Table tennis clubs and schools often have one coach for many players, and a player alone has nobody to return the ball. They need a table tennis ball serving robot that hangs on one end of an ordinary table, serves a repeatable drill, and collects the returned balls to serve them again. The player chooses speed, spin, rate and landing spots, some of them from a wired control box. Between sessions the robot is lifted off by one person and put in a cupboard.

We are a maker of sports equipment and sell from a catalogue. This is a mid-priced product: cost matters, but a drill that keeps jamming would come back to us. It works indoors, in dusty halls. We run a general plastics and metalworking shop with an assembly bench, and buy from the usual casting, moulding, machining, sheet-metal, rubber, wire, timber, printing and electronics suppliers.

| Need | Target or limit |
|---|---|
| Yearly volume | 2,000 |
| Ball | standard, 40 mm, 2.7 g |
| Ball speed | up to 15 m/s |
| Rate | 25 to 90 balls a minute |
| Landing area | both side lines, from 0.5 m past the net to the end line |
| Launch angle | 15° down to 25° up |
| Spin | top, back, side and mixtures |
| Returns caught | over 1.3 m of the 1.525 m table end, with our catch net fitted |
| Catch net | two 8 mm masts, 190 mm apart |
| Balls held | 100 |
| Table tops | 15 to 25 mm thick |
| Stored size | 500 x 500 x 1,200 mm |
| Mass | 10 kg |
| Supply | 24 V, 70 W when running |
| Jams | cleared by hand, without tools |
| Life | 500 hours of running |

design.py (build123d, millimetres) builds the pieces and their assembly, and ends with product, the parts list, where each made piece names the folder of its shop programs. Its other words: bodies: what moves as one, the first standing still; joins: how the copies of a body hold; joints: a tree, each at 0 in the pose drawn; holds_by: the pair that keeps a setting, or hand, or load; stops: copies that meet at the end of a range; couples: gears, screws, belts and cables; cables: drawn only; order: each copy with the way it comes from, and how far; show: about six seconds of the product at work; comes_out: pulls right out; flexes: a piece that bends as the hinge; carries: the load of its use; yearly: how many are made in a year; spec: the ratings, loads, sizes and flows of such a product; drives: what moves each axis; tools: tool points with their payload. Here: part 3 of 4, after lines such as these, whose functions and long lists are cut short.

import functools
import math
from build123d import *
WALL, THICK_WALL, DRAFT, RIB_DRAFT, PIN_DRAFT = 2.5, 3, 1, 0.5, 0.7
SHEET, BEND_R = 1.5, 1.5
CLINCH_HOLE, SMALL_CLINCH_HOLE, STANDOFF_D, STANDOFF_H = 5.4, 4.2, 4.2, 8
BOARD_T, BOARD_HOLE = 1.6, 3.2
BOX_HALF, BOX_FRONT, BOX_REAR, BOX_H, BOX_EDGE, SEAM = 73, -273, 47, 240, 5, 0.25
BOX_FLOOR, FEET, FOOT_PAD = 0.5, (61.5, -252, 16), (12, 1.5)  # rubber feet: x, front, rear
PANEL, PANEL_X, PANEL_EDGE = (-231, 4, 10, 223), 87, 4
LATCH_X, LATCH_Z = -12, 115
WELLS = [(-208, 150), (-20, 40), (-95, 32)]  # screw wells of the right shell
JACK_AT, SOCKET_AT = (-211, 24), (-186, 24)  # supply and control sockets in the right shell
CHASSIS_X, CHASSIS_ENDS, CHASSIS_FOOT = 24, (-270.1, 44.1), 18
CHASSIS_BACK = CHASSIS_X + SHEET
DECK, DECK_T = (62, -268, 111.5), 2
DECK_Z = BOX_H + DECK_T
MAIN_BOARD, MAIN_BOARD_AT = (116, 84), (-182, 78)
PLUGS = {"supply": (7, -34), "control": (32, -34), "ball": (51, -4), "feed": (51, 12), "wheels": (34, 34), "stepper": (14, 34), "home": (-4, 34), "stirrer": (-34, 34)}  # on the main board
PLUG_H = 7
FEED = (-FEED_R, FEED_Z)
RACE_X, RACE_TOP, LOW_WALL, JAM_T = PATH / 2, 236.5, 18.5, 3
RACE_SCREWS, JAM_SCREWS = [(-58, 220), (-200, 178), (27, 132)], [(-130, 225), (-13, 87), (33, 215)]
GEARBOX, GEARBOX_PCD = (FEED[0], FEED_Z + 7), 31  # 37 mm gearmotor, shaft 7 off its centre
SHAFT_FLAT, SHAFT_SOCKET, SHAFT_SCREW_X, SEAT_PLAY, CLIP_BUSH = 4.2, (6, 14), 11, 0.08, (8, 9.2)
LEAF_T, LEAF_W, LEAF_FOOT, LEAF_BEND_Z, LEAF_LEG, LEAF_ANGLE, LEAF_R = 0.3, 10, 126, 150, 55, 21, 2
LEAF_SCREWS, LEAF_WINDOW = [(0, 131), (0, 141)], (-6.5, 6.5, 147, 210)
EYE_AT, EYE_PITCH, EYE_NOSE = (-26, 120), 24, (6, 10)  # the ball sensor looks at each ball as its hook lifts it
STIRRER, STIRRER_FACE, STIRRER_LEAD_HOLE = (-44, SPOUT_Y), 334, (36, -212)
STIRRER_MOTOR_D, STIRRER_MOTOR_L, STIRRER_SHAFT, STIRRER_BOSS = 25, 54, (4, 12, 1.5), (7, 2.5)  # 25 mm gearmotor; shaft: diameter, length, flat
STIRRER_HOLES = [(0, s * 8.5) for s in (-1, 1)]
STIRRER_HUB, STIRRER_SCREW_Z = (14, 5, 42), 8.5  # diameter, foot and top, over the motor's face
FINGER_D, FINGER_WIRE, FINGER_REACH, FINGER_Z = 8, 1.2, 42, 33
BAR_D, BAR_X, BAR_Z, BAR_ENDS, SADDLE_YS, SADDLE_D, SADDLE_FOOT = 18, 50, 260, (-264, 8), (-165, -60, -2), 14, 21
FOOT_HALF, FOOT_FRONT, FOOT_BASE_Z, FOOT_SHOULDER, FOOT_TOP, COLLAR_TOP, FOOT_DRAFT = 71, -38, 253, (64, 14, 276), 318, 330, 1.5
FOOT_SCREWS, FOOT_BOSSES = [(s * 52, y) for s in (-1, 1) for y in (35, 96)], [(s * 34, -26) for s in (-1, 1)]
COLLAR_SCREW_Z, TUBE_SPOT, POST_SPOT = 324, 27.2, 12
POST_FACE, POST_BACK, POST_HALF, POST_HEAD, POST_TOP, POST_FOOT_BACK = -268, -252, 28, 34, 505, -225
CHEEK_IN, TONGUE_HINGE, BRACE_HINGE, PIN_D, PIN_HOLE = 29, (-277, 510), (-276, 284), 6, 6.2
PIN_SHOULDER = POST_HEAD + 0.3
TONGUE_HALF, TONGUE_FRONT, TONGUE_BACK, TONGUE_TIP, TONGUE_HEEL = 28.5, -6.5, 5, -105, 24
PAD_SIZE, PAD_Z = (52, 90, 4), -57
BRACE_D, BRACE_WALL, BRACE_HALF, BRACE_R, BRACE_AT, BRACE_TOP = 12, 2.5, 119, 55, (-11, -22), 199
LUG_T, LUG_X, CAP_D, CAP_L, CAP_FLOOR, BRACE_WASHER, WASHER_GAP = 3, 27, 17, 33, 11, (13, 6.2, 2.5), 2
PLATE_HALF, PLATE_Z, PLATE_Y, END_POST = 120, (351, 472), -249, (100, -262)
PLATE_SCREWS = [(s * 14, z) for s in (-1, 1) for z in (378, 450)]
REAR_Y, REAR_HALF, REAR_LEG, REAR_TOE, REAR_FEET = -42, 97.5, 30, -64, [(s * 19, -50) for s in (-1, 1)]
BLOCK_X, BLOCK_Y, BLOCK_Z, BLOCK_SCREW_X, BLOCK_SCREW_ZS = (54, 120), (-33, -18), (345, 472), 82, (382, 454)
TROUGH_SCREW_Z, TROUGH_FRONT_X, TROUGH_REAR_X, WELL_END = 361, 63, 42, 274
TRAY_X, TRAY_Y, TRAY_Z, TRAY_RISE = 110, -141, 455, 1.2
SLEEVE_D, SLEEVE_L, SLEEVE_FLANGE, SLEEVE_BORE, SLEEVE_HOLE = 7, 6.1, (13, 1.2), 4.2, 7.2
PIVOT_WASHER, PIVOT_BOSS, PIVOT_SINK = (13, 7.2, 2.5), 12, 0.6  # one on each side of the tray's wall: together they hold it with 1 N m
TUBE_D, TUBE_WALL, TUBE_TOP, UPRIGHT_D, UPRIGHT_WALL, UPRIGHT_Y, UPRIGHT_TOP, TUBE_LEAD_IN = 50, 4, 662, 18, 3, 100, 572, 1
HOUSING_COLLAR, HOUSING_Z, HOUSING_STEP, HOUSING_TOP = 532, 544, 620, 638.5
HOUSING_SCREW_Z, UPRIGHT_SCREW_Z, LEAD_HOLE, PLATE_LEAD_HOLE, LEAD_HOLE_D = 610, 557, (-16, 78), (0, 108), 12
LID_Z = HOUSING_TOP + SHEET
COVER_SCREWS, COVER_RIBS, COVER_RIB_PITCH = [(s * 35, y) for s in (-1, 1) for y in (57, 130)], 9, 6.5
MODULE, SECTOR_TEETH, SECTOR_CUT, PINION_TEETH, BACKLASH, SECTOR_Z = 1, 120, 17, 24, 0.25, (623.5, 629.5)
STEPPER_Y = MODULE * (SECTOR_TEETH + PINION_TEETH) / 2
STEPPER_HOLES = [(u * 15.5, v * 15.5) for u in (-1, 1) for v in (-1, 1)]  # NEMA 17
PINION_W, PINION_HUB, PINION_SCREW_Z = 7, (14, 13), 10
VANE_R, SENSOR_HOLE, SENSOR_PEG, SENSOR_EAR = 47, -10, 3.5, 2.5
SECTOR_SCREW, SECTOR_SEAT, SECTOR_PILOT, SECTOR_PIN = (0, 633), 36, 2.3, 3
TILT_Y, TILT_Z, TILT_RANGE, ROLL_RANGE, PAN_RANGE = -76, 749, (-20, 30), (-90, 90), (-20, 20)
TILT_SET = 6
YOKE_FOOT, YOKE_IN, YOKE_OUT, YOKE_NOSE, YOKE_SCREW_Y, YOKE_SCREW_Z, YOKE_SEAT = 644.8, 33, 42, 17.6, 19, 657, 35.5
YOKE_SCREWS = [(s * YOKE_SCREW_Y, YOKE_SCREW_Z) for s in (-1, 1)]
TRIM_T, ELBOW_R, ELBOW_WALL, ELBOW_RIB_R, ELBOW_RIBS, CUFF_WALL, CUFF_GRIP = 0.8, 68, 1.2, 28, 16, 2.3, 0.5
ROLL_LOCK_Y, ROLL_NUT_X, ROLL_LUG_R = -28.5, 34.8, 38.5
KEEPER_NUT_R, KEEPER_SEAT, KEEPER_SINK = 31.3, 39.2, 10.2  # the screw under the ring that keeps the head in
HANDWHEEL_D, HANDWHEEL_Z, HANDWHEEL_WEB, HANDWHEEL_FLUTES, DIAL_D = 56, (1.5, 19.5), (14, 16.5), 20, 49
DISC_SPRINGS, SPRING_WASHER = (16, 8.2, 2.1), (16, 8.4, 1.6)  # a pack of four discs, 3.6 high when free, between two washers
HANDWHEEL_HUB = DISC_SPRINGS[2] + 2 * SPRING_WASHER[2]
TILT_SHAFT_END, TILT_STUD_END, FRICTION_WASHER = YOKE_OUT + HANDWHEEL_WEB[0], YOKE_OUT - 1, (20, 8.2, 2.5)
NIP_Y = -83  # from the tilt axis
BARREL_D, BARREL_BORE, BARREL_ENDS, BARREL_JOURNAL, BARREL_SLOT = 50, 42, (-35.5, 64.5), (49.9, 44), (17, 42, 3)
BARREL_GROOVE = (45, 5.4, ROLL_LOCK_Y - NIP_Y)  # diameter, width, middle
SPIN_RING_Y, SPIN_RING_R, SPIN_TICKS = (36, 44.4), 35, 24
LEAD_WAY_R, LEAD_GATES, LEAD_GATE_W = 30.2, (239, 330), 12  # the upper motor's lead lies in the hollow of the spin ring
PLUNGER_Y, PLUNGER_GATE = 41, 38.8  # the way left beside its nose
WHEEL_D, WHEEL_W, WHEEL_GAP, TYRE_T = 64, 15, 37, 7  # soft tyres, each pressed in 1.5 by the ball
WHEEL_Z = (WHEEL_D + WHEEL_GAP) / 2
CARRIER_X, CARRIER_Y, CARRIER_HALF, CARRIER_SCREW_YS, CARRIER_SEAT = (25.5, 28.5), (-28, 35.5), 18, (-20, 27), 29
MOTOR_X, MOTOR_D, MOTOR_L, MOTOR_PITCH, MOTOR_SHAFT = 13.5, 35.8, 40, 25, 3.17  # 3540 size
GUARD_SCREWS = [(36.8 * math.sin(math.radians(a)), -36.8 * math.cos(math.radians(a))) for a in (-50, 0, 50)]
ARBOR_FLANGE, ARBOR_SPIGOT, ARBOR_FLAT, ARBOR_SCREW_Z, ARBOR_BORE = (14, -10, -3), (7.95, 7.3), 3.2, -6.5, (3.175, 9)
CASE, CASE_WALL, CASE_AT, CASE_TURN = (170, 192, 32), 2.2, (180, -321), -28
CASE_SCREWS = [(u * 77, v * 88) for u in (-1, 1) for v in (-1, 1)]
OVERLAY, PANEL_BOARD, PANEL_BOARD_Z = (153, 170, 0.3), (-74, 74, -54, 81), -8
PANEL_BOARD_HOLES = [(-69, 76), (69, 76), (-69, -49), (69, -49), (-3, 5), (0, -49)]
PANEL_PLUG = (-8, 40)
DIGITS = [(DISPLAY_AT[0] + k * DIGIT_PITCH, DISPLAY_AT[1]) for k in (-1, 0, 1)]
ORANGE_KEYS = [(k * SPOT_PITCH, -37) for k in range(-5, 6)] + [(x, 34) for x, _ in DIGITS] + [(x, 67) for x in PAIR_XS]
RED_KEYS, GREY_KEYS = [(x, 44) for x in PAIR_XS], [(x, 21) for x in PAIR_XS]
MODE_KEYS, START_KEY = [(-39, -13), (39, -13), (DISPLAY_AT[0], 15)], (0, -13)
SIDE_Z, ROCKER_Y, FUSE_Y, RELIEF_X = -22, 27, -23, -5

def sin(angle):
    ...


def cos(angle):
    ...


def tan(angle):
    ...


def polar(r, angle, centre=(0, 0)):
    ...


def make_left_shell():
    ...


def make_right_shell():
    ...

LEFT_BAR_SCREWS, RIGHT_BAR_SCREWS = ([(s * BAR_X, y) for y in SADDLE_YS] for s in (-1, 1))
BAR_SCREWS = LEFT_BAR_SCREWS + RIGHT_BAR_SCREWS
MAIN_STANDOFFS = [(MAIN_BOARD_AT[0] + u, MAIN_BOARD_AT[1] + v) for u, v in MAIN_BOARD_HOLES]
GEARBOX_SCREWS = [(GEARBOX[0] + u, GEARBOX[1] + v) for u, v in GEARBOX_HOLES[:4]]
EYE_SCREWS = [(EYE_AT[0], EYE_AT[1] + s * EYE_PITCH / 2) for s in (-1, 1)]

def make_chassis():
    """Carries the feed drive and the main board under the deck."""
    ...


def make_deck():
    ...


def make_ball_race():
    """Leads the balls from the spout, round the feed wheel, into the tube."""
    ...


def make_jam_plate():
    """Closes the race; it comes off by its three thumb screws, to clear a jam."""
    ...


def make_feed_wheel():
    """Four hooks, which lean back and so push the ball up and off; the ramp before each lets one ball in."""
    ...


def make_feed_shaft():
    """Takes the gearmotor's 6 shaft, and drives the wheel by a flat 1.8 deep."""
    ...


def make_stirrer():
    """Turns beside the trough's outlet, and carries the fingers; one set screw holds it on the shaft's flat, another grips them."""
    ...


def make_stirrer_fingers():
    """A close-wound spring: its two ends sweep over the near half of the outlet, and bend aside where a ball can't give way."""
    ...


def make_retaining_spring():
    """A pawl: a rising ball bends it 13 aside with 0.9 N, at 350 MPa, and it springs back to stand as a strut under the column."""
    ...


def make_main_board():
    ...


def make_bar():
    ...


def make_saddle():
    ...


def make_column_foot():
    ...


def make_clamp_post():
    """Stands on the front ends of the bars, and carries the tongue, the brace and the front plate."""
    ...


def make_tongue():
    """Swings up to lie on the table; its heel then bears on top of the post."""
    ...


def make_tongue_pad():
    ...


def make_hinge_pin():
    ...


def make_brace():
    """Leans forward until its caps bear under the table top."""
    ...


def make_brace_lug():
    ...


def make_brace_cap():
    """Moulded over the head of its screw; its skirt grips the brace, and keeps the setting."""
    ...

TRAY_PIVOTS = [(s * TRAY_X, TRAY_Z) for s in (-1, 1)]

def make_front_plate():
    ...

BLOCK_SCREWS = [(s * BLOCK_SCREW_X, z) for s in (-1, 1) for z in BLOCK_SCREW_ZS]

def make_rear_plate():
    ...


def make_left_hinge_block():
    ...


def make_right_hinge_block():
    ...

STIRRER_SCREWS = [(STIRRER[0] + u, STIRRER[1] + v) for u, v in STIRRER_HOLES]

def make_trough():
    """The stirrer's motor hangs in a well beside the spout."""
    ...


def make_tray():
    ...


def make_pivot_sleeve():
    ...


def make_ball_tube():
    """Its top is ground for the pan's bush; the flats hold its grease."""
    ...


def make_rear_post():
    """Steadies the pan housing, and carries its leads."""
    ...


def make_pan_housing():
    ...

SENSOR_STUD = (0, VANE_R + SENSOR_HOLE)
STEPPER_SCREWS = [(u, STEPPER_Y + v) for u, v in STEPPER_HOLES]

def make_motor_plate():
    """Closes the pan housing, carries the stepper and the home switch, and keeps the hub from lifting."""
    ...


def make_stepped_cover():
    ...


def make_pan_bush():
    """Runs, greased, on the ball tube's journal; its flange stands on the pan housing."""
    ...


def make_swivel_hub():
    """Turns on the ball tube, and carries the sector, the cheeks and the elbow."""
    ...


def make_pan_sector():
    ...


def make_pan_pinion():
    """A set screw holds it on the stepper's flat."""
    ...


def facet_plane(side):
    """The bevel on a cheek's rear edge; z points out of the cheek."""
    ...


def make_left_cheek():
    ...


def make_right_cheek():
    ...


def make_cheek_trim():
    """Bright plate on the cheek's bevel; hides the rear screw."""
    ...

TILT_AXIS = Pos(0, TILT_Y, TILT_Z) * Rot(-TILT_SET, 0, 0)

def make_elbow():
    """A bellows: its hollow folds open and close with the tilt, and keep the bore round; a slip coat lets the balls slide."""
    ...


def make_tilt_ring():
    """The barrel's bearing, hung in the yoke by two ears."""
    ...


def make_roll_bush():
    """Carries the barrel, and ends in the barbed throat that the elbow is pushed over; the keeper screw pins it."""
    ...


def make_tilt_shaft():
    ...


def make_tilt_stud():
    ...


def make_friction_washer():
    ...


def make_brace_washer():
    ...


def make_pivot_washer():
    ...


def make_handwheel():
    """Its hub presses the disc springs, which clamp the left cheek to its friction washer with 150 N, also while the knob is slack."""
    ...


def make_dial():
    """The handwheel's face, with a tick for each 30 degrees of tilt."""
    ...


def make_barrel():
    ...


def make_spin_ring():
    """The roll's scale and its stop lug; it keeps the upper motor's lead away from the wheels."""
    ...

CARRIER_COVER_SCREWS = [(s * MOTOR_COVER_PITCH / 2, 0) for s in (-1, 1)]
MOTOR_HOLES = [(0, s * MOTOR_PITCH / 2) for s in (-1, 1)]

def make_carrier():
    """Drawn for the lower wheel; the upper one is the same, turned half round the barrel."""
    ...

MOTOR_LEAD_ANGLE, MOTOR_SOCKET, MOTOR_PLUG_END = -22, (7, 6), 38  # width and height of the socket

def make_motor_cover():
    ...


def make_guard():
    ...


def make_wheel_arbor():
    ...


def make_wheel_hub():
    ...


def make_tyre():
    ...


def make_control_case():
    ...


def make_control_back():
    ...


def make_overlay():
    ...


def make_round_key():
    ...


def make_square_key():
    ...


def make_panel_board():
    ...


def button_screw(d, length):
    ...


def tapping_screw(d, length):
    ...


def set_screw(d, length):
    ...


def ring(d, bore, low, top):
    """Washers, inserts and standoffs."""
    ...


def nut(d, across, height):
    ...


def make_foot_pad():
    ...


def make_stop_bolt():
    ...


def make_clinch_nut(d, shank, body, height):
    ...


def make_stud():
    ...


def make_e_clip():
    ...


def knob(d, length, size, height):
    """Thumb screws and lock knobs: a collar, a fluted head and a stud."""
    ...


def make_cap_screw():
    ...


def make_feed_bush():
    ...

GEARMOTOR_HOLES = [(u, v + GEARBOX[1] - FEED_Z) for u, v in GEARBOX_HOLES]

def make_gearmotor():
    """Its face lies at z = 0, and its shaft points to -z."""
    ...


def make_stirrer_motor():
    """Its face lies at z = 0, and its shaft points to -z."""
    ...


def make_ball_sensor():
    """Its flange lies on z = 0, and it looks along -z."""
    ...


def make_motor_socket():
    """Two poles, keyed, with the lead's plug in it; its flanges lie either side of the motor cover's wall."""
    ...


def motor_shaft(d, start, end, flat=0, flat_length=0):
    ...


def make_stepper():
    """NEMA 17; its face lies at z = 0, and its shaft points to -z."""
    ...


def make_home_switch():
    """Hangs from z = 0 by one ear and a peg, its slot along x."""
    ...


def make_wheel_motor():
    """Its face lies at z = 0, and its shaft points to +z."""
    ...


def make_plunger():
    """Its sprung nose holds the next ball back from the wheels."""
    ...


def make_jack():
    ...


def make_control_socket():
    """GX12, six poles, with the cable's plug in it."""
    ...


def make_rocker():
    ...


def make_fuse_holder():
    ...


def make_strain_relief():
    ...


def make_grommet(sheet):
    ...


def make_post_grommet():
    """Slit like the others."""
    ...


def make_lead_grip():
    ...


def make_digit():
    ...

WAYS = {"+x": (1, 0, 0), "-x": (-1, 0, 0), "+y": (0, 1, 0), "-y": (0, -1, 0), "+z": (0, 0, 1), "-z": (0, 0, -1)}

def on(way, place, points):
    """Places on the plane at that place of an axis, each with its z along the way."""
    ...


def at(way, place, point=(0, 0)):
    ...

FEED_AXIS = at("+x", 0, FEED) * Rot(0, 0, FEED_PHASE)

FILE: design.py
STIRRER_AXIS = Pos(*STIRRER, STIRRER_FACE)
TONGUE_AXIS, BRACE_AXIS = Pos(0, *TONGUE_HINGE), Pos(0, *BRACE_HINGE)
TRAYS = [Pos(s * TRAY_X, TRAY_Y, TRAY_Z) * Rot(0, 0, 90 - 90 * s) * Rot(0, -TRAY_RISE, 0) for s in (-1, 1)]
PINION = Pos(0, STEPPER_Y, SECTOR_Z[0] - 0.5)
NIP = TILT_AXIS * Pos(0, NIP_Y, 0)
FOOT_PADS = [Pos(0, y, BOX_FLOOR) * Rot(0, -s * DRAFT, 0) * Pos(s * FEET[0], 0, 0) for s in (-1, 1) for y in FEET[1:]]
CARRIERS = [NIP, NIP * Rot(0, 180, 0)]  # lower, upper
WHEELS = [c * at("+x", 0, (0, -WHEEL_Z)) for c in CARRIERS]
MOTOR_COVERS = [w * at("-z", -CARRIER_X[1]) for w in WHEELS]
CONTROL = Pos(*CASE_AT, 0) * Rot(0, 0, CASE_TURN) * Rot(90 + DRAFT, 0, 0) * Pos(0, CASE[1] / 2 - CASE[2] * tan(DRAFT), 0)
CASE_SIDE = (CASE[2] + SIDE_Z) * tan(DRAFT)
MOTOR_SOCKETS = [c * Rot(0, 0, MOTOR_LEAD_ANGLE) for c in MOTOR_COVERS]
BRACE_ENDS = [BRACE_AXIS * Pos(s * BRACE_HALF, BRACE_AT[0], BRACE_TOP) for s in (-1, 1)]
PIVOT_SEATS = on("+y", PLATE_Y - PIVOT_SINK, TRAY_PIVOTS) + on("-y", BLOCK_Y[0] + PIVOT_SINK, TRAY_PIVOTS)
HINGES = [TONGUE_HINGE, BRACE_HINGE]
FRONT_TROUGH, REAR_TROUGH = ([(s * x, TROUGH_SCREW_Z) for s in (-1, 1)] for x in (TROUGH_FRONT_X, TROUGH_REAR_X))
TRIMS = [facet_plane(-1).offset(TRIM_T).reverse().location, facet_plane(1).location]

if __name__ == "__main__":
    clinch_nut, small_clinch_nut = make_clinch_nut(4, CLINCH_HOLE, 7.9, 2), make_clinch_nut(3, SMALL_CLINCH_HOLE, 6.3, 1.5)
    insert, bar, saddle, tray, sleeve = ring(5, 4, -8, 0), make_bar(), make_saddle(), make_tray(), make_pivot_sleeve()

    hinge_pin, e_clip, lug, cap, trim, washer = make_hinge_pin(), make_e_clip(), make_brace_lug(), make_brace_cap(), make_cheek_trim(), make_friction_washer()
    carrier, motor, motor_cover, guard, arbor, wheel_hub, tyre = make_carrier(), make_wheel_motor(), make_motor_cover(), make_guard(), make_wheel_arbor(), make_wheel_hub(), make_tyre()
    rotor, round_key, square_key, digit = motor_shaft(MOTOR_SHAFT, -MOTOR_L, 12), make_round_key(), make_square_key(), make_digit()
    foot_pad, brace_washer, post_grommet = make_foot_pad(), make_brace_washer(), make_post_grommet()
    pivot_washer, cap_screw, motor_socket = make_pivot_washer(), make_cap_screw(), make_motor_socket()
    assembly = Compound(children=[
        # feeder
        Pos() * make_deck(),  # Deck-1
        Pos() * make_chassis(),  # Chassis-1
        Pos() * make_left_shell(),  # Left shell-1
        Pos() * make_right_shell(),  # Right shell-1
        *[p * foot_pad for p in FOOT_PADS],  # Foot pad
        *[p * clinch_nut for p in on("-z", BOX_H, FOOT_SCREWS + REAR_FEET)],  # Deck nut
        *[p * clinch_nut for p in on("+x", CHASSIS_BACK, RACE_SCREWS) + on("-x", CHASSIS_X, WELLS)],  # Chassis nut
        *[at(way, y + SHEET * WAYS[way][1], (LATCH_X, LATCH_Z)) * clinch_nut for way, y in zip(("+y", "-y"), CHASSIS_ENDS)],  # Latch nut
        *[at(way, y, (LATCH_X, LATCH_Z)) * knob(4, 10, 14, 9) for way, y in (("-y", BOX_FRONT + 0.5), ("+y", BOX_REAR - 0.5))],  # Latch screw
        *[p * button_screw(4, 8) for p in on("+x", CHASSIS_BACK + WALL, WELLS)],  # Shell screw
        at("+x", PANEL_X, JACK_AT) * make_jack(),  # Supply jack-1
        at("-x", PANEL_X - WALL, JACK_AT) * nut(8, 13, 4),  # Jack nut-1
        at("+x", PANEL_X, SOCKET_AT) * make_control_socket(),  # Control socket-1
        at("-x", PANEL_X - WALL, SOCKET_AT) * nut(12, 15, 2.5),  # Socket nut-1
        *[p * ring(STANDOFF_D, 3, 0, STANDOFF_H) for p in on("+x", CHASSIS_X, MAIN_STANDOFFS)],  # Standoff
        at("+x", CHASSIS_X + STANDOFF_H, MAIN_BOARD_AT) * make_main_board(),  # Main board-1
        *[p * button_screw(3, 6) for p in on("+x", CHASSIS_X + STANDOFF_H + BOARD_T, MAIN_STANDOFFS)],  # Board screw
        at("+x", CHASSIS_BACK, FEED) * make_gearmotor(),  # Feed gearmotor-1
        FEED_AXIS * Pos(0, 0, CHASSIS_BACK) * motor_shaft(6, 10, -21, 2.5, 14),  # Gearmotor shaft-1
        *[p * button_screw(3, 6) for p in on("-x", CHASSIS_X, GEARBOX_SCREWS)],  # Gearmotor screw
        FEED_AXIS * make_feed_shaft(),  # Feed shaft-1
        FEED_AXIS * at("+y", 6.5, (0, SHAFT_SCREW_X)) * set_screw(4, 4),  # Feed set screw-1
        FEED_AXIS * make_feed_wheel(),  # Feed wheel-1
        Pos() * make_ball_race(),  # Ball race-1
        *[p * button_screw(4, 8) for p in on("-x", RACE_X, RACE_SCREWS)],  # Race screw
        *[p * insert for p in on("-x", -RACE_X, JAM_SCREWS)],  # Race insert
        at("+x", -RACE_X - JAM_T) * make_jam_plate(),  # Jam plate-1
        at("+x", -RACE_X, FEED) * make_feed_bush(),  # Feed bush-1
        *[p * knob(4, 10, 14, 9) for p in on("-x", -RACE_X - JAM_T, JAM_SCREWS)],  # Jam screw
        Pos() * make_retaining_spring(),  # Retaining spring-1
        *[p * button_screw(3, 4) for p in on("+x", CHASSIS_BACK + LEAF_T, LEAF_SCREWS)],  # Spring screw
        *[p * small_clinch_nut for p in on("-x", CHASSIS_X, LEAF_SCREWS)],  # Spring nut
        at("+x", CHASSIS_BACK, EYE_AT) * make_ball_sensor(),  # Ball sensor-1
        *[p * button_screw(3, 5) for p in on("+x", CHASSIS_BACK + 2, EYE_SCREWS)],  # Sensor screw
        *[p * small_clinch_nut for p in on("-x", CHASSIS_X, EYE_SCREWS)],  # Sensor nut
        at("+z", BOX_H, STIRRER_LEAD_HOLE) * make_grommet(DECK_T),  # Deck grommet-1
        # stirrer
        at("-z", STIRRER_FACE, STIRRER) * make_stirrer_motor(),  # Stirrer gearmotor-1
        STIRRER_AXIS * Rot(0, 180, 0) * motor_shaft(STIRRER_SHAFT[0], 10, -STIRRER_SHAFT[1], STIRRER_SHAFT[2], 8),  # Stirrer shaft-1
        *[p * button_screw(3, 6) for p in on("+z", STIRRER_FACE + THICK_WALL, STIRRER_SCREWS)],  # Stirrer screw
        STIRRER_AXIS * make_stirrer(),  # Stirrer-1
        STIRRER_AXIS * at("+y", STIRRER_SHAFT[2] + 5, (0, STIRRER_SCREW_Z)) * set_screw(3, 5),  # Stirrer set screw-1
        STIRRER_AXIS * at("+x", -FINGER_REACH, (0, FINGER_Z - 0.1)) * make_stirrer_fingers(),  # Stirrer fingers-1
        STIRRER_AXIS * Pos(0, 0, FINGER_Z - 0.1 + FINGER_D / 2 + 5) * set_screw(4, 5),  # Finger set screw-1
        # frame and table clamp
        *[Pos(s * BAR_X, BAR_ENDS[0], BAR_Z) * bar for s in (-1, 1)],  # Bar
        *[p * saddle for p in on("+z", DECK_Z, BAR_SCREWS)],  # Saddle
        *[p * button_screw(5, 20) for p in on("-z", BOX_H, LEFT_BAR_SCREWS) + on("-z", BOX_H - SHEET, RIGHT_BAR_SCREWS)],  # Bar screw
        Pos() * make_column_foot(),  # Column foot-1
        *[p * button_screw(4, 16) for p in on("+z", FOOT_BASE_Z, FOOT_SCREWS)],  # Foot screw
        *[p * tapping_screw(3.5, 13) for p in on("-z", BOX_H, FOOT_BOSSES[:1]) + on("-z", BOX_H - SHEET, FOOT_BOSSES[1:])],  # Foot front screw
        Pos() * make_clamp_post(),  # Clamp post-1
        *[p * button_screw(6, 16) for p in on("-y", POST_FACE, [(-BAR_X, BAR_Z), (BAR_X, BAR_Z)])],  # Post screw
        at("-y", POST_FACE, (0, BAR_Z)) * ring(7, 6, -10, 0),  # Stop insert-1
        at("-y", POST_FACE, (0, BAR_Z)) * make_stop_bolt(),  # Stop bolt-1
        TONGUE_AXIS * make_tongue(),  # Tongue-1
        TONGUE_AXIS * at("+y", TONGUE_BACK, (0, PAD_Z)) * make_tongue_pad(),  # Tongue pad-1
        *[p * hinge_pin for p in on("+x", 0, HINGES)],  # Hinge pin
        *[p * e_clip for p in on("+x", PIN_SHOULDER + 0.02, HINGES) + on("-x", -PIN_SHOULDER - 0.02, HINGES)],  # Hinge clip
        BRACE_AXIS * make_brace(),  # Brace-1
        *[BRACE_AXIS * at("+x", x) * lug for x in (-LUG_X, LUG_X - LUG_T)],  # Brace lug
        *[at(way, (CHEEK_IN - BRACE_WASHER[2]) * WAYS[way][0], BRACE_HINGE) * brace_washer for way in ("-x", "+x")],  # Brace washer
        *[at(way, (CHEEK_IN - BRACE_WASHER[2]) * WAYS[way][0], TONGUE_HINGE) * brace_washer for way in ("-x", "+x")],  # Tongue washer
        *[p * cap for p in BRACE_ENDS],  # Brace cap
        *[p * cap_screw for p in BRACE_ENDS],  # Cap screw
        Pos() * make_front_plate(),  # Front plate-1
        *[p * tapping_screw(3.5, 13) for p in on("+y", PLATE_Y, PLATE_SCREWS)],  # Plate screw
        Pos() * make_rear_plate(),  # Rear plate-1
        *[p * button_screw(4, 6) for p in on("+z", DECK_Z + SHEET, REAR_FEET)],  # Rear plate screw
        Pos() * make_left_hinge_block(),  # Left hinge block-1
        Pos() * make_right_hinge_block(),  # Right hinge block-1
        *[p * tapping_screw(3.5, 13) for p in on("-y", REAR_Y, BLOCK_SCREWS)],  # Block screw
        Pos() * make_trough(),  # Trough-1
        *[p * button_screw(4, 10) for p in on("-y", PLATE_Y - THICK_WALL, FRONT_TROUGH) + on("+y", REAR_Y + SHEET, REAR_TROUGH)],  # Trough screw
        *[p * nut(4, 7, 3.2) for p in on("+y", PLATE_Y + WALL + 0.08, FRONT_TROUGH) + on("-y", REAR_Y - WALL - 0.08, REAR_TROUGH)],  # Trough nut
        *[p * tray for p in TRAYS],  # Tray
        *[p * insert for p in PIVOT_SEATS],  # Pivot insert
        *[p * sleeve for p in PIVOT_SEATS],  # Pivot sleeve
        *[p * Pos(0, 0, z) * pivot_washer for z in (0, SLEEVE_L - PIVOT_WASHER[2]) for p in PIVOT_SEATS],  # Pivot washer
        *[p * Pos(0, 0, SLEEVE_L + SLEEVE_FLANGE[1]) * button_screw(4, 16) for p in PIVOT_SEATS],  # Pivot screw
        # column and pan drive
        Pos(0, 0, BOX_H) * make_ball_tube(),  # Ball tube-1
        Pos(0, UPRIGHT_Y, BOX_H) * make_rear_post(),  # Rear post-1
        *[at(way, z, (0, UPRIGHT_Y)) * post_grommet for way, z in (("-z", BOX_H), ("+z", UPRIGHT_TOP))],  # Post grommet
        *[at(way, TUBE_SPOT * WAYS[way][0], (0, COLLAR_SCREW_Z)) * button_screw(4, 6) for way in ("-x", "+x")],  # Collar screw
        *[p * button_screw(3, 6) for p in on("+y", UPRIGHT_Y + POST_SPOT, [(0, COLLAR_SCREW_Z), (0, UPRIGHT_SCREW_Z)])],  # Upright screw
        Pos() * make_pan_housing(),  # Pan housing-1
        at("-y", -TUBE_SPOT, (0, HOUSING_SCREW_Z)) * button_screw(4, 6),  # Housing screw-1
        at("+z", HOUSING_Z, LEAD_HOLE) * make_lead_grip(),  # Lead grip-1
        Pos(0, 0, HOUSING_TOP) * make_motor_plate(),  # Motor plate-1
        Pos(0, STEPPER_Y, LID_Z) * make_stepper(),  # Pan stepper-1
        Pos(0, STEPPER_Y, LID_Z) * motor_shaft(5, 30, -20, 2, 15),  # Stepper shaft-1
        *[p * button_screw(3, 6) for p in on("-z", HOUSING_TOP, STEPPER_SCREWS)],  # Stepper screw
        PINION * make_pan_pinion(),  # Pan pinion-1
        PINION * at("+y", 6, (0, PINION_SCREW_Z)) * set_screw(3, 4),  # Pinion set screw-1
        Pos(0, VANE_R, HOUSING_TOP) * make_home_switch(),  # Home switch-1
        at("-z", LID_Z, SENSOR_STUD) * make_stud(),  # Switch stud-1
        at("-z", HOUSING_TOP - SENSOR_EAR, SENSOR_STUD) * nut(3, 5.5, 2.4),  # Switch nut-1
        at("+z", HOUSING_TOP, PLATE_LEAD_HOLE) * make_grommet(SHEET),  # Grommet-1
        Pos() * make_stepped_cover(),  # Stepped cover-1
        *[p * tapping_screw(2.9, 32) for p in on("-z", HOUSING_STEP, COVER_SCREWS)],  # Cover screw
        Pos() * make_swivel_hub(),  # Swivel hub-1
        Pos() * make_pan_sector(),  # Pan sector-1
        at("-x", 0.06 - SECTOR_SEAT, SECTOR_SCREW) * tapping_screw(2.9, 9.5),  # Sector screw-1
        Pos() * make_pan_bush(),  # Pan bush-1
        # yoke and tilt
        Pos() * make_elbow(),  # Elbow-1
        Pos() * make_left_cheek(),  # Left cheek-1
        Pos() * make_right_cheek(),  # Right cheek-1
        *[p * tapping_screw(3.5, 13) for p in on("-x", -YOKE_SEAT, YOKE_SCREWS) + on("+x", YOKE_SEAT, YOKE_SCREWS)],  # Cheek screw
        *[p * trim for p in TRIMS],  # Cheek trim
        TILT_AXIS * make_tilt_ring(),  # Tilt ring-1
        TILT_AXIS * make_roll_bush(),  # Roll bush-1
        TILT_AXIS * at("-x", 0) * make_tilt_shaft(),  # Tilt shaft-1
        TILT_AXIS * at("+x", 0) * make_tilt_stud(),  # Tilt stud-1
        *[TILT_AXIS * at(way, (YOKE_IN - FRICTION_WASHER[2]) * WAYS[way][0]) * washer for way in ("-x", "+x")],  # Friction washer
        *[TILT_AXIS * at("-x", -YOKE_OUT - x) * ring(*SPRING_WASHER[:2], 0, SPRING_WASHER[2]) for x in (0, HANDWHEEL_HUB - SPRING_WASHER[2])],  # Tilt washer
        TILT_AXIS * at("-x", -YOKE_OUT - SPRING_WASHER[2]) * ring(*DISC_SPRINGS[:2], 0, DISC_SPRINGS[2]),  # Disc springs-1
        TILT_AXIS * at("-x", -YOKE_OUT) * make_handwheel(),  # Handwheel-1
        TILT_AXIS * at("-x", -YOKE_OUT - HANDWHEEL_WEB[1]) * make_dial(),  # Dial-1
        TILT_AXIS * at("-x", -YOKE_OUT - HANDWHEEL_WEB[1] - WALL) * button_screw(4, 12),  # Handwheel screw-1
        TILT_AXIS * at("+x", YOKE_OUT) * knob(5, 12, 24, 16),  # Tilt knob-1
        TILT_AXIS * at("+x", ROLL_NUT_X, (ROLL_LOCK_Y, 0)) * nut(5, 8, 4.7),  # Roll nut-1
        TILT_AXIS * at("+x", BARREL_GROOVE[0] / 2 + 25, (ROLL_LOCK_Y, 0)) * knob(5, 25, 18, 13),  # Roll knob-1
        TILT_AXIS * at("-z", -KEEPER_NUT_R, (0, ROLL_LOCK_Y)) * Rot(0, 0, 90) * nut(5, 8, 4.7),  # Keeper nut-1
        TILT_AXIS * at("-z", -KEEPER_SEAT, (0, ROLL_LOCK_Y)) * knob(5, 16, 14, 9),  # Keeper screw-1
        # head
        NIP * make_barrel(),  # Barrel-1
        NIP * make_spin_ring(),  # Spin ring-1
        NIP * at("+x", PLUNGER_GATE - BARREL_BORE / 2 + 14, (PLUNGER_Y, 0)) * make_plunger(),  # Ball plunger-1
        *[p * carrier for p in CARRIERS],  # Carrier
        *[c * p * button_screw(4, 8) for c in CARRIERS for p in on("-x", -CARRIER_SEAT, [(y, 0) for y in CARRIER_SCREW_YS])],  # Carrier screw
        *[w * Pos(0, 0, -MOTOR_X) * motor for w in WHEELS],  # Wheel motor
        *[w * Pos(0, 0, -MOTOR_X) * rotor for w in WHEELS],  # Motor shaft
        *[w * p * button_screw(3, 6) for w in WHEELS for p in on("+z", THICK_WALL - MOTOR_X, MOTOR_HOLES)],  # Motor screw
        *[p * motor_socket for p in MOTOR_SOCKETS],  # Motor socket
        *[p * motor_cover for p in MOTOR_COVERS],  # Motor cover
        *[w * p * tapping_screw(2.9, 9.5) for w in WHEELS for p in on("+z", -CARRIER_X[0], CARRIER_COVER_SCREWS)],  # Motor cover screw
        *[w * arbor for w in WHEELS],  # Wheel arbor
        *[w * at("+y", MOTOR_SHAFT / 2 + 5, (0, ARBOR_SCREW_Z)) * set_screw(3, 5) for w in WHEELS],  # Arbor set screw
        *[w * wheel_hub for w in WHEELS],  # Wheel hub
        *[w * tyre for w in WHEELS],  # Tyre
        *[w * Pos(0, 0, WHEEL_W / 2) * ring(12, 3.2, 0, 0.8) for w in WHEELS],  # Wheel washer
        *[w * Pos(0, 0, WHEEL_W / 2 + 0.8) * button_screw(3, 6) for w in WHEELS],  # Wheel screw
        *[w * Pos(0, 0, -CARRIER_X[0]) * guard for w in WHEELS],  # Guard
        *[w * p * tapping_screw(2.9, 9.5) for w in WHEELS for p in on("-z", -CARRIER_X[1], GUARD_SCREWS)],  # Guard screw
        # control box
        CONTROL * make_control_case(),  # Control case-1
        CONTROL * Pos(0, 0, -CASE[2]) * make_control_back(),  # Control back-1
        *[CONTROL * p * tapping_screw(2.9, 13) for p in on("-z", -CASE[2] - CASE_WALL, CASE_SCREWS)],  # Case screw
        CONTROL * make_overlay(),  # Overlay-1
        CONTROL * Pos(0, 0, PANEL_BOARD_Z - BOARD_T) * make_panel_board(),  # Panel board-1
        *[CONTROL * p * tapping_screw(2.9, 6.5) for p in on("-z", PANEL_BOARD_Z - BOARD_T, PANEL_BOARD_HOLES)],  # Panel screw
        *[CONTROL * p * digit for p in on("+z", PANEL_BOARD_Z, DIGITS)],  # Digit
        *[CONTROL * p * round_key for p in on("+z", PANEL_BOARD_Z, ORANGE_KEYS)],  # Orange key
        *[CONTROL * p * round_key for p in on("+z", PANEL_BOARD_Z, RED_KEYS)],  # Red key
        *[CONTROL * p * round_key for p in on("+z", PANEL_BOARD_Z, GREY_KEYS)],  # Grey key
        *[CONTROL * p * square_key for p in on("+z", PANEL_BOARD_Z, MODE_KEYS)],  # Mode key
        CONTROL * at("+z", PANEL_BOARD_Z, START_KEY) * square_key,  # Start key-1
        CONTROL * at("+x", CASE[0] / 2 - CASE_SIDE + 0.1, (ROCKER_Y, SIDE_Z)) * make_rocker(),  # Rocker switch-1
        CONTROL * at("+x", CASE[0] / 2 - CASE_SIDE + 0.1, (FUSE_Y, SIDE_Z)) * make_fuse_holder(),  # Fuse holder-1
        CONTROL * at("-x", CASE[0] / 2 - CASE_SIDE - CASE_WALL - 0.1, (FUSE_Y, SIDE_Z)) * nut(12, 15, 2.5),  # Fuse nut-1
        CONTROL * at("+y", CASE[1] / 2 - CASE_SIDE + 0.1, (RELIEF_X, SIDE_Z)) * make_strain_relief(),  # Strain relief-1
    ])


# ================================================================ product
GOLD, BLACK, BLACK_STEEL, BRIGHT = "#c9a074 paint", "#211e26 plastic", "#211e26 paint", "aluminium"
ABS, NYLON, ACETAL, STEEL, TURNING_STEEL, ALUMINIUM = "ABS", "PA6-GF30", "acetal (POM)", "steel DC01", "free-cutting steel 11SMnPb30", "aluminium 6063-T6"


def made(name, material, finish, folder=None, **more):
    return {name: {"folder": folder or name.lower().replace(" ", "_"), "material": material, "finish": finish, **more}}


def bought(kind, *names, **more):
    return {name: {"bought": kind, **more} for name in names}


def copies(name, count, first=1):
    return [f"{name}-{k}" for k in range(first, first + count)]


def thread(male, d, pitch, start, end, point=(0, 0)):
    return {"male": male, "d": d, "pitch": pitch, "from": [*point, start], "to": [*point, end]}


def put(names, way=None, travel=40, **more):
    step = {"put": [names] if isinstance(names, str) else names, **more}
    return {**step, "from": list(WAYS[way] if isinstance(way, str) else way), "travel": travel} if way else step


def group(name, steps, way=None, travel=40, **more):
    return [{"group": name, "steps": steps}, put("@" + name, way, travel, **more)]


def spot(place, *point):
    return list((place * Pos(*point)).position)


def heading(place, *way):
    return list((place * Pos(*way)).position - place.position)


def cable(d, *points, finish="black rubber"):
    return {"d": d, "finish": finish, "through": [[body, list(point), list(way)] for body, point, way in points]}


def wheel_steps(k, out, back):
    """One side of the head; out is the way that its wheel faces."""
    one, two = lambda name: f"{name}-{k}", lambda name: copies(name, 2, 2 * k - 1)
    return [put(one("Carrier")), put([one("Wheel motor"), one("Motor shaft")], back, 70), put(two("Motor screw"), out), put(one("Motor socket"), back, 15), put(one("Motor cover"), back, 60), put(two("Motor cover screw"), out),
            put(one("Wheel arbor"), out), put(one("Arbor set screw"), heading(WHEELS[k - 1], 0, 1, 0), 8),
            *group(f"wheel {k}", [put(one("Wheel hub")), put(one("Tyre"), out)], out), put(one("Wheel washer"), out), put(one("Wheel screw"), out),
            put(one("Guard"), out, 60), put(copies("Guard screw", 3, 3 * k - 2), back)]


GEARMOTOR = "geared DC motor 37 mm, 24 V 8 W, 150:1, 30 rpm"
STIRRER_MOTOR = "geared DC motor 25 mm, 24 V 3 W, 100:1, 60 rpm"
STEPPER = "stepper motor NEMA 17 x 38, 1.2 A, 0.26 N m"
WHEEL_MOTOR = "DC motor 3540, 24 V 15 W, 6000 rpm"
BLACKENED = {"finish": "blackened steel"}
FACE, CASE_BACK, CASE_RIGHT, CASE_UP = (heading(CONTROL, *way) for way in ((0, 0, 1), (0, 0, -1), (1, 0, 0), (0, 1, 0)))
ALL_KEYS = copies("Orange key", len(ORANGE_KEYS)) + copies("Red key", 2) + copies("Grey key", 2) + copies("Mode key", 3) + ["Start key-1"]
WHEEL_PARTS = ["Motor shaft", "Wheel arbor", "Arbor set screw", "Wheel hub", "Tyre", "Wheel washer", "Wheel screw"]
X, Y, Z, NEG_X, NEG_Y, NEG_Z = (WAYS[way] for way in ("+x", "+y", "+z", "-x", "-y", "-z"))
MUZZLE, BREECH, TILT_ENDS = heading(TILT_AXIS, 0, -1, 0), heading(TILT_AXIS, 0, 1, 0), [end - TILT_SET for end in TILT_RANGE]
BOARD_TOP = CHASSIS_X + STANDOFF_H + BOARD_T


def plug(name, above=0):
    u, v = PLUGS[name]
    return [BOARD_TOP + PLUG_H, MAIN_BOARD_AT[0] + u, MAIN_BOARD_AT[1] + v + above]


def fixed(*points):
    return [("frame", point, way) for point, way in points]


def on_part(body, place, *points):
    return [(body, spot(place, *point), heading(place, *way)) for point, way in points]


def up_the_post(name, lane, x, y):
    """From a plug of the main board, over the feed motor, into the tail and up the rear post; lanes lie 5 apart."""
    start, side = plug(name), 55 + 5 * lane
    return fixed((start, X), ((side, start[1], start[2] + 18), Z), ((side, -105, 205), (0, 1, 0.6)), ((side - 10, 20, 218), Y), ((x + 20, y - 8, 225), (-1, 0.6, 0)), ((x, y, BOX_H - 2), Z), ((x, y, UPRIGHT_TOP), Z))


def service_loop(socket, name, y):
    """From a socket of the right shell to its plug; long enough to lay the shell beside the robot."""
    end = plug(name)
    return fixed(((TERMINAL_X, *socket), NEG_X), ((60, y + 8, 45), (0, -0.5, 1)), ((60, y, 80), Z), ((64, y + 16, 100), Y), ((66, y + 32, 82), NEG_Z), ((60, end[1] - 3, 54), (-0.5, 0.4, -1)), (end, NEG_X))


def into_socket(k):
    return on_part("head", MOTOR_SOCKETS[k], ((MOTOR_PLUG_END, 0, MOTOR_SOCKET[1] / 2), NEG_X))


def round_the_barrel():
    """In the hollow of the spin ring, from gate to gate."""
    return on_part("head", NIP, *(((LEAD_WAY_R * cos(a), LEAD_WAY_Y, LEAD_WAY_R * sin(a)), (-sin(a), 0, cos(a))) for a in (270, 305)))


def to_terminal(k, side):
    """A core from the socket, along the motor, to one of its terminals."""
    beside, back = polar(MOTOR_D / 2 + 5.5, MOTOR_LEAD_ANGLE + 4 * side - 1), MOTOR_X + MOTOR_L + 2.3 - CARRIER_X[1]
    return on_part("head", MOTOR_COVERS[k], ((*beside, MOTOR_SOCKET[1]), Z), ((*beside, 19), Z), ((12, 5 * side - 4, back), (-1, 0.6 + side, 0)), ((1.5, 13 * side, back), NEG_X))


TERMINAL_X, RELIEF_IN, RELIEF_OUT = PANEL_X - 13, CASE[1] / 2 - 5, CASE[1] / 2 + 32
ROCKER_TAB, FUSE_TAB, CORES = CASE[0] / 2 - 17, CASE[0] / 2 - 24, ((-1, "red rubber"), (1, "black rubber"))
LEAD_WAY_Y, WHEEL_FORK = SPIN_RING_Y[0] + WALL + 1.6, ((-30, 60, -49), (-0.35, -0.8, 0.5))
CABLES = [
    cable(3, *service_loop(JACK_AT, "supply", -238)),
    cable(4, *service_loop(SOCKET_AT, "control", -202)),
    *(cable(1.5, *fixed((plug("feed", -s), X), ((62, -122 + s * 4, 104), (0.5, 0.7, 1)), ((78, FEED[0] + s * 12, 150), Z), ((78, FEED[0] + s * 12, GEARBOX[1] - 1.5), Z)), finish=finish) for s, finish in CORES),
    cable(2.5, *fixed((plug("ball"), X), ((52, -122, 74), (0.3, 1, 0)), ((52, -52, 116), (0, 1, 0.3)), ((46, -32, EYE_AT[1]), (-0.8, 0.6, 0)), ((CHASSIS_BACK + 9, *EYE_AT), NEG_X))),

    cable(2.5, *fixed((plug("stirrer"), X), ((52, -222, 124), (0, -0.3, 1)), ((48, -226, 160), Z), ((*STIRRER_LEAD_HOLE, BOX_H - 8), Z), ((*STIRRER_LEAD_HOLE, DECK_Z), Z), ((26, -214, 252), (-1, -0.3, 0)),
                      ((0, -219, 250), NEG_X), ((-27, -208, 254), (-0.6, 0.7, 0.4)), ((STIRRER[0] + 8, STIRRER[1], WELL_END), Z), ((STIRRER[0] + 8, STIRRER[1], STIRRER_FACE - STIRRER_MOTOR_L - 3), Z))),
    cable(3.5, *up_the_post("stepper", 1, 1.9, 98.8), *fixed(((0, 106, 615), Z), ((*PLATE_LEAD_HOLE, LID_Z), Z), ((0, 121, 661), Z), ((0, 109, LID_Z + 33), NEG_Y), ((0, STEPPER_Y + 26, LID_Z + 33), NEG_Y))),
    cable(2.5, *up_the_post("home", 2, 0.5, 102.4), *fixed(((16, 94, 610), (0.3, -0.4, 1)), ((26, 70, 632), NEG_Y), ((14, VANE_R + 4.5, 633.5), NEG_X), ((3, VANE_R + 4.5, 633.5), NEG_X))),
    # the wheel lead leaves the pan housing, and hangs in a loop that gives the head its pan, tilt and roll
    cable(3.5, *up_the_post("wheels", 0, -1.9, 98.8), *fixed(((-9, 88.4, 588), (-0.7, -1, 0)), ((*LEAD_HOLE, 572), NEG_Z), ((*LEAD_HOLE, HOUSING_Z), NEG_Z), ((-30, 74, 490), (-0.2, -0.3, -1)), ((-42, 30, 445), NEG_Y),
                                                           ((-32, -6, 478), (0.4, -0.4, 1)), ((-10, -33, 518), (0.6, -0.4, 1)), ((9, -43, 560), (0.15, -0.1, 1)), ((12, -50, 615), (0, -0.2, 1))),
          *on_part("head", NIP, ((-12, 78, -80), (-0.6, -0.6, 0.8)), WHEEL_FORK)),
    cable(3, *on_part("head", NIP, WHEEL_FORK), *into_socket(0)),
    cable(3, *on_part("head", NIP, WHEEL_FORK, ((-38, 46, -40), (-0.2, -0.7, 0.7)), ((-27, LEAD_WAY_Y, -LEAD_WAY_R), X)), *round_the_barrel(),
          *on_part("head", NIP, ((32, LEAD_WAY_Y, -14.5), (0.82, 0, 0.57)), ((40, 39, 3), Z), ((37, 44, 27), (-0.3, 0, 1))), *into_socket(1)),
    *(cable(1.5, *to_terminal(k, s), finish=finish) for k in (0, 1) for s, finish in CORES),
    cable(5, *fixed(((PANEL_X + 28, *SOCKET_AT), X), ((175, -195, 3), (1, -0.6, 0))),
          *on_part("frame", CONTROL, ((20, 0, -62), Y), ((33, RELIEF_OUT + 8, -58), Y), ((19, RELIEF_OUT + 30, -42), (-0.7, 0, 0.7)), ((RELIEF_X, RELIEF_OUT, SIDE_Z), NEG_Y), ((RELIEF_X, RELIEF_IN, SIDE_Z), NEG_Y))),
    cable(2.5, *on_part("frame", CONTROL, ((RELIEF_X, RELIEF_IN, SIDE_Z), NEG_Y), ((PANEL_PLUG[0], PANEL_PLUG[1] + 14, -27), NEG_Y), ((*PANEL_PLUG, PANEL_BOARD_Z - BOARD_T - PLUG_H), Z))),
    *(cable(1.5, *on_part("frame", CONTROL, *points), finish="red rubber") for points in (
        (((RELIEF_X + 1.5, RELIEF_IN, SIDE_Z), NEG_Y), ((30, 20, SIDE_Z), NEG_Y), ((FUSE_TAB, FUSE_Y - 2, SIDE_Z), X)),
        (((FUSE_TAB, FUSE_Y + 2, SIDE_Z), NEG_X), ((48, 0, SIDE_Z), Y), ((ROCKER_TAB, ROCKER_Y - 3, SIDE_Z), X)),
        (((ROCKER_TAB, ROCKER_Y + 3, SIDE_Z), NEG_X), ((30, 55, SIDE_Z + 2), (-1, 1, 0)), ((RELIEF_X + 1.5, RELIEF_IN, SIDE_Z + 1.5), Y)))),
]

product = {
    "name": "A9 table tennis serving robot",
    "yearly": 2000,
    "pieces": {
        **made("Left shell", ABS, GOLD), **made("Right shell", ABS, GOLD), **made("Deck", STEEL, BLACK_STEEL), **made("Chassis", STEEL, "zinc steel"),
        **made("Ball race", ABS, BLACK), **made("Jam plate", "acrylic", "clear"), **made("Feed wheel", ACETAL, "white plastic"),
        **made("Feed shaft", TURNING_STEEL, "blackened steel"), **made("Stirrer", "aluminium 6061-T6", BRIGHT), **made("Stirrer fingers", "stainless steel 304", "stainless steel"),
        **made("Retaining spring", "stainless spring steel 301", "stainless steel", flexible=True), **made("Main board", "FR4", "green plastic"),
        **made("Bar", ALUMINIUM, BRIGHT), **made("Saddle", NYLON, "grey plastic"), **made("Column foot", NYLON, BLACK), **made("Clamp post", NYLON, BLACK),
        **made("Tongue", NYLON, BLACK), **made("Tongue pad", "rubber NR", "black rubber"), **made("Hinge pin", TURNING_STEEL, "zinc steel"),
        **made("Brace", "structural steel S355", BLACK_STEEL), **made("Brace lug", "mild steel S235", BLACK_STEEL), **made("Brace cap", "rubber NR", "black rubber"),
        **made("Front plate", ABS, BLACK), **made("Rear plate", STEEL, BLACK_STEEL), **made("Left hinge block", ABS, BLACK), **made("Right hinge block", ABS, BLACK),
        **made("Trough", ABS, GOLD), **made("Tray", ABS, GOLD), **made("Pivot sleeve", TURNING_STEEL, "blackened steel"),
        **made("Pivot washer", "rubber NBR", "black rubber"), **made("Tongue washer", "rubber NBR", "black rubber", "brace_washer"),
        **made("Ball tube", ALUMINIUM, BRIGHT), **made("Rear post", ALUMINIUM, BRIGHT), **made("Pan housing", ABS, BLACK), **made("Motor plate", STEEL, BLACK_STEEL),
        **made("Stepped cover", ABS, GOLD), **made("Swivel hub", NYLON, BLACK), **made("Pan sector", ACETAL, "white plastic"), **made("Pan pinion", "brass C360", "brass"),
        **made("Pan bush", ACETAL, "black plastic"), **made("Roll bush", ACETAL, "black plastic"),
        **made("Elbow", "rubber EPDM", "black rubber"), **made("Left cheek", NYLON, BLACK), **made("Right cheek", NYLON, BLACK), **made("Cheek trim", "aluminium 5052-H32", BRIGHT),
        **made("Tilt ring", NYLON, BLACK), **made("Tilt shaft", TURNING_STEEL, "zinc steel"), **made("Tilt stud", TURNING_STEEL, "zinc steel"),
        **made("Friction washer", "rubber NBR", "black rubber"), **made("Brace washer", "rubber NBR", "black rubber"), **made("Handwheel", ABS, "chrome"), **made("Dial", ABS, BLACK),
        **made("Barrel", ALUMINIUM, BRIGHT), **made("Spin ring", NYLON, BLACK), **made("Carrier", NYLON, BLACK), **made("Motor cover", ABS, BLACK), **made("Guard", "PC", "clear"),
        **made("Wheel arbor", "brass C360", "brass"), **made("Wheel hub", NYLON, "#f5823a plastic"), **made("Tyre", "silicone", "#d9482b plastic"),
        **made("Control case", ABS, BLACK), **made("Control back", ABS, BLACK), **made("Overlay", "PET", "#5f5f9c plastic"), **made("Panel board", "FR4", "green plastic"),
        **made("Orange key", "silicone", "#ee9a70 plastic", "round_key"), **made("Red key", "silicone", "#a82434 plastic", "round_key"), **made("Grey key", "silicone", "#45455a plastic", "round_key"),
        **made("Mode key", "silicone", "#ee9a70 plastic", "square_key"), **made("Start key", "silicone", "#a82434 plastic", "square_key"),
        **bought(GEARMOTOR, "Feed gearmotor", finish="zinc steel", material="steel", grams=195, threads=[thread(False, 3, 0.5, 0, 6, p) for p in GEARMOTOR_HOLES]),
        **bought(GEARMOTOR, "Gearmotor shaft", finish="steel", material="steel", grams=6.5),
        **bought(STIRRER_MOTOR, "Stirrer gearmotor", finish="zinc steel", material="steel", grams=92, threads=[thread(False, 3, 0.5, 0, 6, p) for p in STIRRER_HOLES]),
        **bought(STIRRER_MOTOR, "Stirrer shaft", finish="steel", material="steel", grams=2),
        **bought(STEPPER, "Pan stepper", finish="blackened steel", material="steel", grams=270, threads=[thread(False, 3, 0.5, 0, 6, p) for p in STEPPER_HOLES]),
        **bought(STEPPER, "Stepper shaft", finish="steel", material="steel", grams=7.5),
        **bought(WHEEL_MOTOR, "Wheel motor", finish="zinc steel", material="steel", grams=130, threads=[thread(False, 3, 0.5, 0, -5, p) for p in MOTOR_HOLES]),
        **bought(WHEEL_MOTOR, "Motor shaft", finish="steel", material="steel", grams=3.2),
        **bought("slotted optical switch, 3 mm gap, 5 V", "Home switch", finish="black plastic", material="PC", grams=2),
        **bought("plastic clip bearing, bore 8, for 3 mm sheet", "Feed bush", finish="grey plastic", material="PA6", grams=0.2),
        **bought("reflective optical sensor, 5 V, range 1 to 5 mm", "Ball sensor", finish="black plastic", material="PC", grams=3),
        **bought("keyed panel socket, 2 poles, 3 A, with plug", "Motor socket", finish="black plastic", material="PA6", grams=1),
        **bought("spring plunger M5 x 12 with acetal nose, 1.5 to 3 N over 2 mm", "Ball plunger", finish="stainless steel", material="stainless steel 303", grams=1.5, threads=[thread(True, 5, 0.8, 0, -12)]),
        **bought("knurled thumb screw M4 x 10", "Latch screw", "Jam screw", finish="chrome", material="steel", grams=8, threads=[thread(True, 4, 0.7, 0, -10)]),
        **bought("knurled thumb screw M5 x 16", "Keeper screw", finish="chrome", material="steel", grams=10, threads=[thread(True, 5, 0.8, 0, -16)]),
        **bought("fluted knob 24 with stud M5 x 12", "Tilt knob", finish=BLACK, material="PA6", grams=9, threads=[thread(True, 5, 0.8, 0, -12)]),
        **bought("fluted knob 18 with stud M5 x 25", "Roll knob", finish=BLACK, material="PA6", grams=8, threads=[thread(True, 5, 0.8, 0, -25)]),
        **bought("panel connector GX12, 6 poles, 5 A, with plug", "Control socket", finish="chrome", material="zinc", grams=18, threads=[thread(True, 12, 1, 0, -8)]),
        **bought("panel fuse holder 5 x 20 with fuse T 4 A", "Fuse holder", finish="black plastic", material="PBT-GF30", grams=6, threads=[thread(True, 12, 1, 0, -10)]),
        **bought("panel nut M12 x 1", "Socket nut", "Fuse nut", finish="chrome", material="brass", grams=2, threads=[thread(False, 12, 1, 0, 2.5)]),
        **bought("cable strain relief grommet for 5 mm cable", "Strain relief", finish="black rubber", material="rubber", grams=3),
        **bought("slit grommet 8 x 12 for 1.5 mm sheet", "Grommet", finish="black rubber", material="rubber", grams=0.6),
        **bought("slit grommet 8 x 12 for 2 mm sheet", "Deck grommet", finish="black rubber", material="rubber", grams=0.6),
        **bought("slit push-in grommet 9.4 x 12 for tube ends", "Post grommet", finish="black rubber", material="rubber", grams=0.5),
        **bought("two-part snap-in strain relief bush for 3.5 mm cable, 12 mm hole", "Lead grip", finish="black plastic", material="PA6", grams=0.8),
        **bought("LED digit 0.56 inch, red, common cathode", "Digit", finish="#3d3644 plastic", material="PC", grams=2),
        **bought("self-adhesive rubber foot 12 x 1.5", "Foot pad", finish="black rubber", material="rubber", grams=0.2),
        **bought("disc springs DIN 2093 C16, four in series, 150 N at 2.1 mm", "Disc springs", finish="blackened steel", material="spring steel", grams=1.9),
        **bought("washer 3.2 x 12 x 0.8", "Wheel washer", finish="zinc steel", material="steel", grams=0.7),
        **bought("JACK 5.5x2.1", "Supply jack"), **bought("ISO4035 M8x1", "Jack nut"), **bought("SWITCH rocker", "Rocker switch"),
        **bought("CLINCH M4", "Deck nut", "Chassis nut", "Latch nut"), **bought("CLINCH M3", "Spring nut", "Sensor nut"), **bought("STANDOFF M3x8", "Standoff"), **bought("STUD M3x8", "Switch stud"),
        **bought("INSERT M4x8", "Race insert", "Pivot insert"), **bought("INSERT M6x10", "Stop insert"),
        **bought("ISO7380 M3x4", "Spring screw"), **bought("ISO7380 M3x5", "Sensor screw"), **bought("ISO7380 M3x6", "Upright screw", **BLACKENED), **bought("ISO7380 M3x6", "Board screw", "Gearmotor screw", "Stepper screw", "Motor screw", "Wheel screw", "Stirrer screw"),
        **bought("ISO7380 M4x6", "Rear plate screw", "Collar screw", "Housing screw", **BLACKENED), **bought("ISO7380 M4x8", "Shell screw", "Race screw", "Carrier screw", **BLACKENED),
        **bought("ISO7380 M4x10", "Trough screw", **BLACKENED), **bought("ISO7380 M4x12", "Handwheel screw", **BLACKENED), **bought("ISO7380 M4x16", "Foot screw", "Pivot screw", **BLACKENED),
        **bought("ISO7380 M5x20", "Bar screw"), **bought("ISO7380 M6x16", "Post screw", **BLACKENED), **bought("ISO4017 M6x16", "Stop bolt", **BLACKENED),
        **bought("ISO4026 M4x4", "Feed set screw"), **bought("ISO4026 M4x5", "Finger set screw"), **bought("ISO4026 M3x5", "Arbor set screw", "Stirrer set screw"), **bought("ISO4026 M3x4", "Pinion set screw"),
        **bought("ISO4032 M3", "Switch nut"), **bought("ISO4032 M4", "Trough nut"), **bought("ISO4032 M5", "Roll nut", "Keeper nut"),
        **bought("TAPPING 3.5x13", "Foot front screw", "Plate screw", "Block screw"), **bought("TAPPING 3.5x13", "Cheek screw", **BLACKENED),
        **bought("TAPPING 2.9x32", "Cover screw"), **bought("TAPPING 2.9x13", "Case screw"), **bought("TAPPING 2.9x6.5", "Panel screw"),
        **bought("TAPPING 2.9x9.5", "Sector screw", "Motor cover screw", "Guard screw", **BLACKENED),
        **bought("DIN6799 5", "Hinge clip"), **bought("ISO7089 M8", "Tilt washer"), **bought("ISO4762 M8x25", "Cap screw"),
    },
    "bodies": {
        "frame": ["Deck-1"],
        "feed wheel": ["Gearmotor shaft-1", "Feed shaft-1", "Feed set screw-1", "Feed wheel-1"],
        "stirrer": ["Stirrer shaft-1", "Stirrer-1", "Stirrer set screw-1", "Stirrer fingers-1", "Finger set screw-1"],
        "tongue": ["Tongue-1", "Tongue pad-1"],
        "brace": ["Brace-1", *copies("Brace lug", 2)],
        "left cap": ["Brace cap-1", "Cap screw-1"],
        "right cap": ["Brace cap-2", "Cap screw-2"],
        "left tray": ["Tray-1"],
        "right tray": ["Tray-2"],
        "pinion": ["Stepper shaft-1", "Pan pinion-1", "Pinion set screw-1"],
        "yoke": ["Swivel hub-1", "Pan sector-1", "Sector screw-1", "Pan bush-1", "Elbow-1", "Left cheek-1", "Right cheek-1", *copies("Cheek screw", 4), *copies("Cheek trim", 2)],
        "ring": ["Tilt ring-1", "Roll bush-1", "Tilt shaft-1", "Tilt stud-1", *copies("Friction washer", 2), *copies("Tilt washer", 2), "Disc springs-1", "Handwheel-1", "Dial-1", "Handwheel screw-1",
                 "Tilt knob-1", "Roll nut-1", "Roll knob-1", "Keeper nut-1", "Keeper screw-1"],
        "head": ["Barrel-1", "Spin ring-1", "Ball plunger-1", *(c for name in ("Carrier", "Wheel motor", "Motor socket", "Motor cover", "Guard") for c in copies(name, 2)),
                 *(c for name in ("Carrier screw", "Motor screw", "Motor cover screw") for c in copies(name, 4)), *copies("Guard screw", 6)],
        "lower wheel": [f"{name}-1" for name in WHEEL_PARTS],
        "upper wheel": [f"{name}-2" for name in WHEEL_PARTS],
    },
    "joins": [
        *([c, "Deck-1", "press"] for c in copies("Deck nut", 6)),
        *([c, "Chassis-1", "press"] for c in copies("Chassis nut", 6) + copies("Latch nut", 2) + copies("Spring nut", 2) + copies("Sensor nut", 2) + copies("Standoff", 4)),
        # the inserts are melted in by a hot tip, and held by their knurls, which aren't drawn
        *([c, "Ball race-1", "press"] for c in copies("Race insert", 3)),
        *([c, "Front plate-1", "press"] for c in copies("Pivot insert", 2)),
        ["Pivot insert-3", "Left hinge block-1", "press"], ["Pivot insert-4", "Right hinge block-1", "press"], ["Stop insert-1", "Clamp post-1", "press"],
        *([f"Foot pad-{k + 1}", shell, "glue"] for k, shell in enumerate(["Left shell-1"] * 2 + ["Right shell-1"] * 2)),
        ["Feed bush-1", "Jam plate-1", "snap"], ["Tongue pad-1", "Tongue-1", "glue"],
        *([c, "Brace-1", "weld"] for c in copies("Brace lug", 2)),  # MIG fillets
        *([f"Brace cap-{k}", f"Cap screw-{k}", "overmould"] for k in (1, 2)),
        *([f"Pivot washer-{k}", seat, "glue"] for k, seat in enumerate(["Front plate-1"] * 2 + ["Left hinge block-1", "Right hinge block-1"], 1)),  # self-adhesive
        *([f"Hinge clip-{k + side}", f"Hinge pin-{k}", "snap"] for k in (1, 2) for side in (0, 2)),
        *([c, "Swivel hub-1", "press"] for c in ("Pan bush-1", "Pan sector-1", "Elbow-1")),  # the sector screw pins the second
        ["Switch stud-1", "Motor plate-1", "press"], ["Grommet-1", "Motor plate-1", "snap"], ["Deck grommet-1", "Deck-1", "snap"], ["Lead grip-1", "Pan housing-1", "snap"],
        *([c, "Rear post-1", "press"] for c in copies("Post grommet", 2)),
        ["Cheek trim-1", "Left cheek-1", "glue"], ["Cheek trim-2", "Right cheek-1", "glue"],
        *([c, "Tilt ring-1", "press"] for c in ("Roll bush-1", "Tilt shaft-1", "Tilt stud-1")), ["Elbow-1", "Roll bush-1", "press"],
        *([f"Tyre-{k}", f"Wheel hub-{k}", "overmould"] for k in (1, 2)),
        ["Overlay-1", "Control case-1", "glue"], ["Rocker switch-1", "Control case-1", "snap"], ["Strain relief-1", "Control case-1", "snap"],
        *([c, "Panel board-1", "solder"] for c in copies("Digit", 3)),
    ],
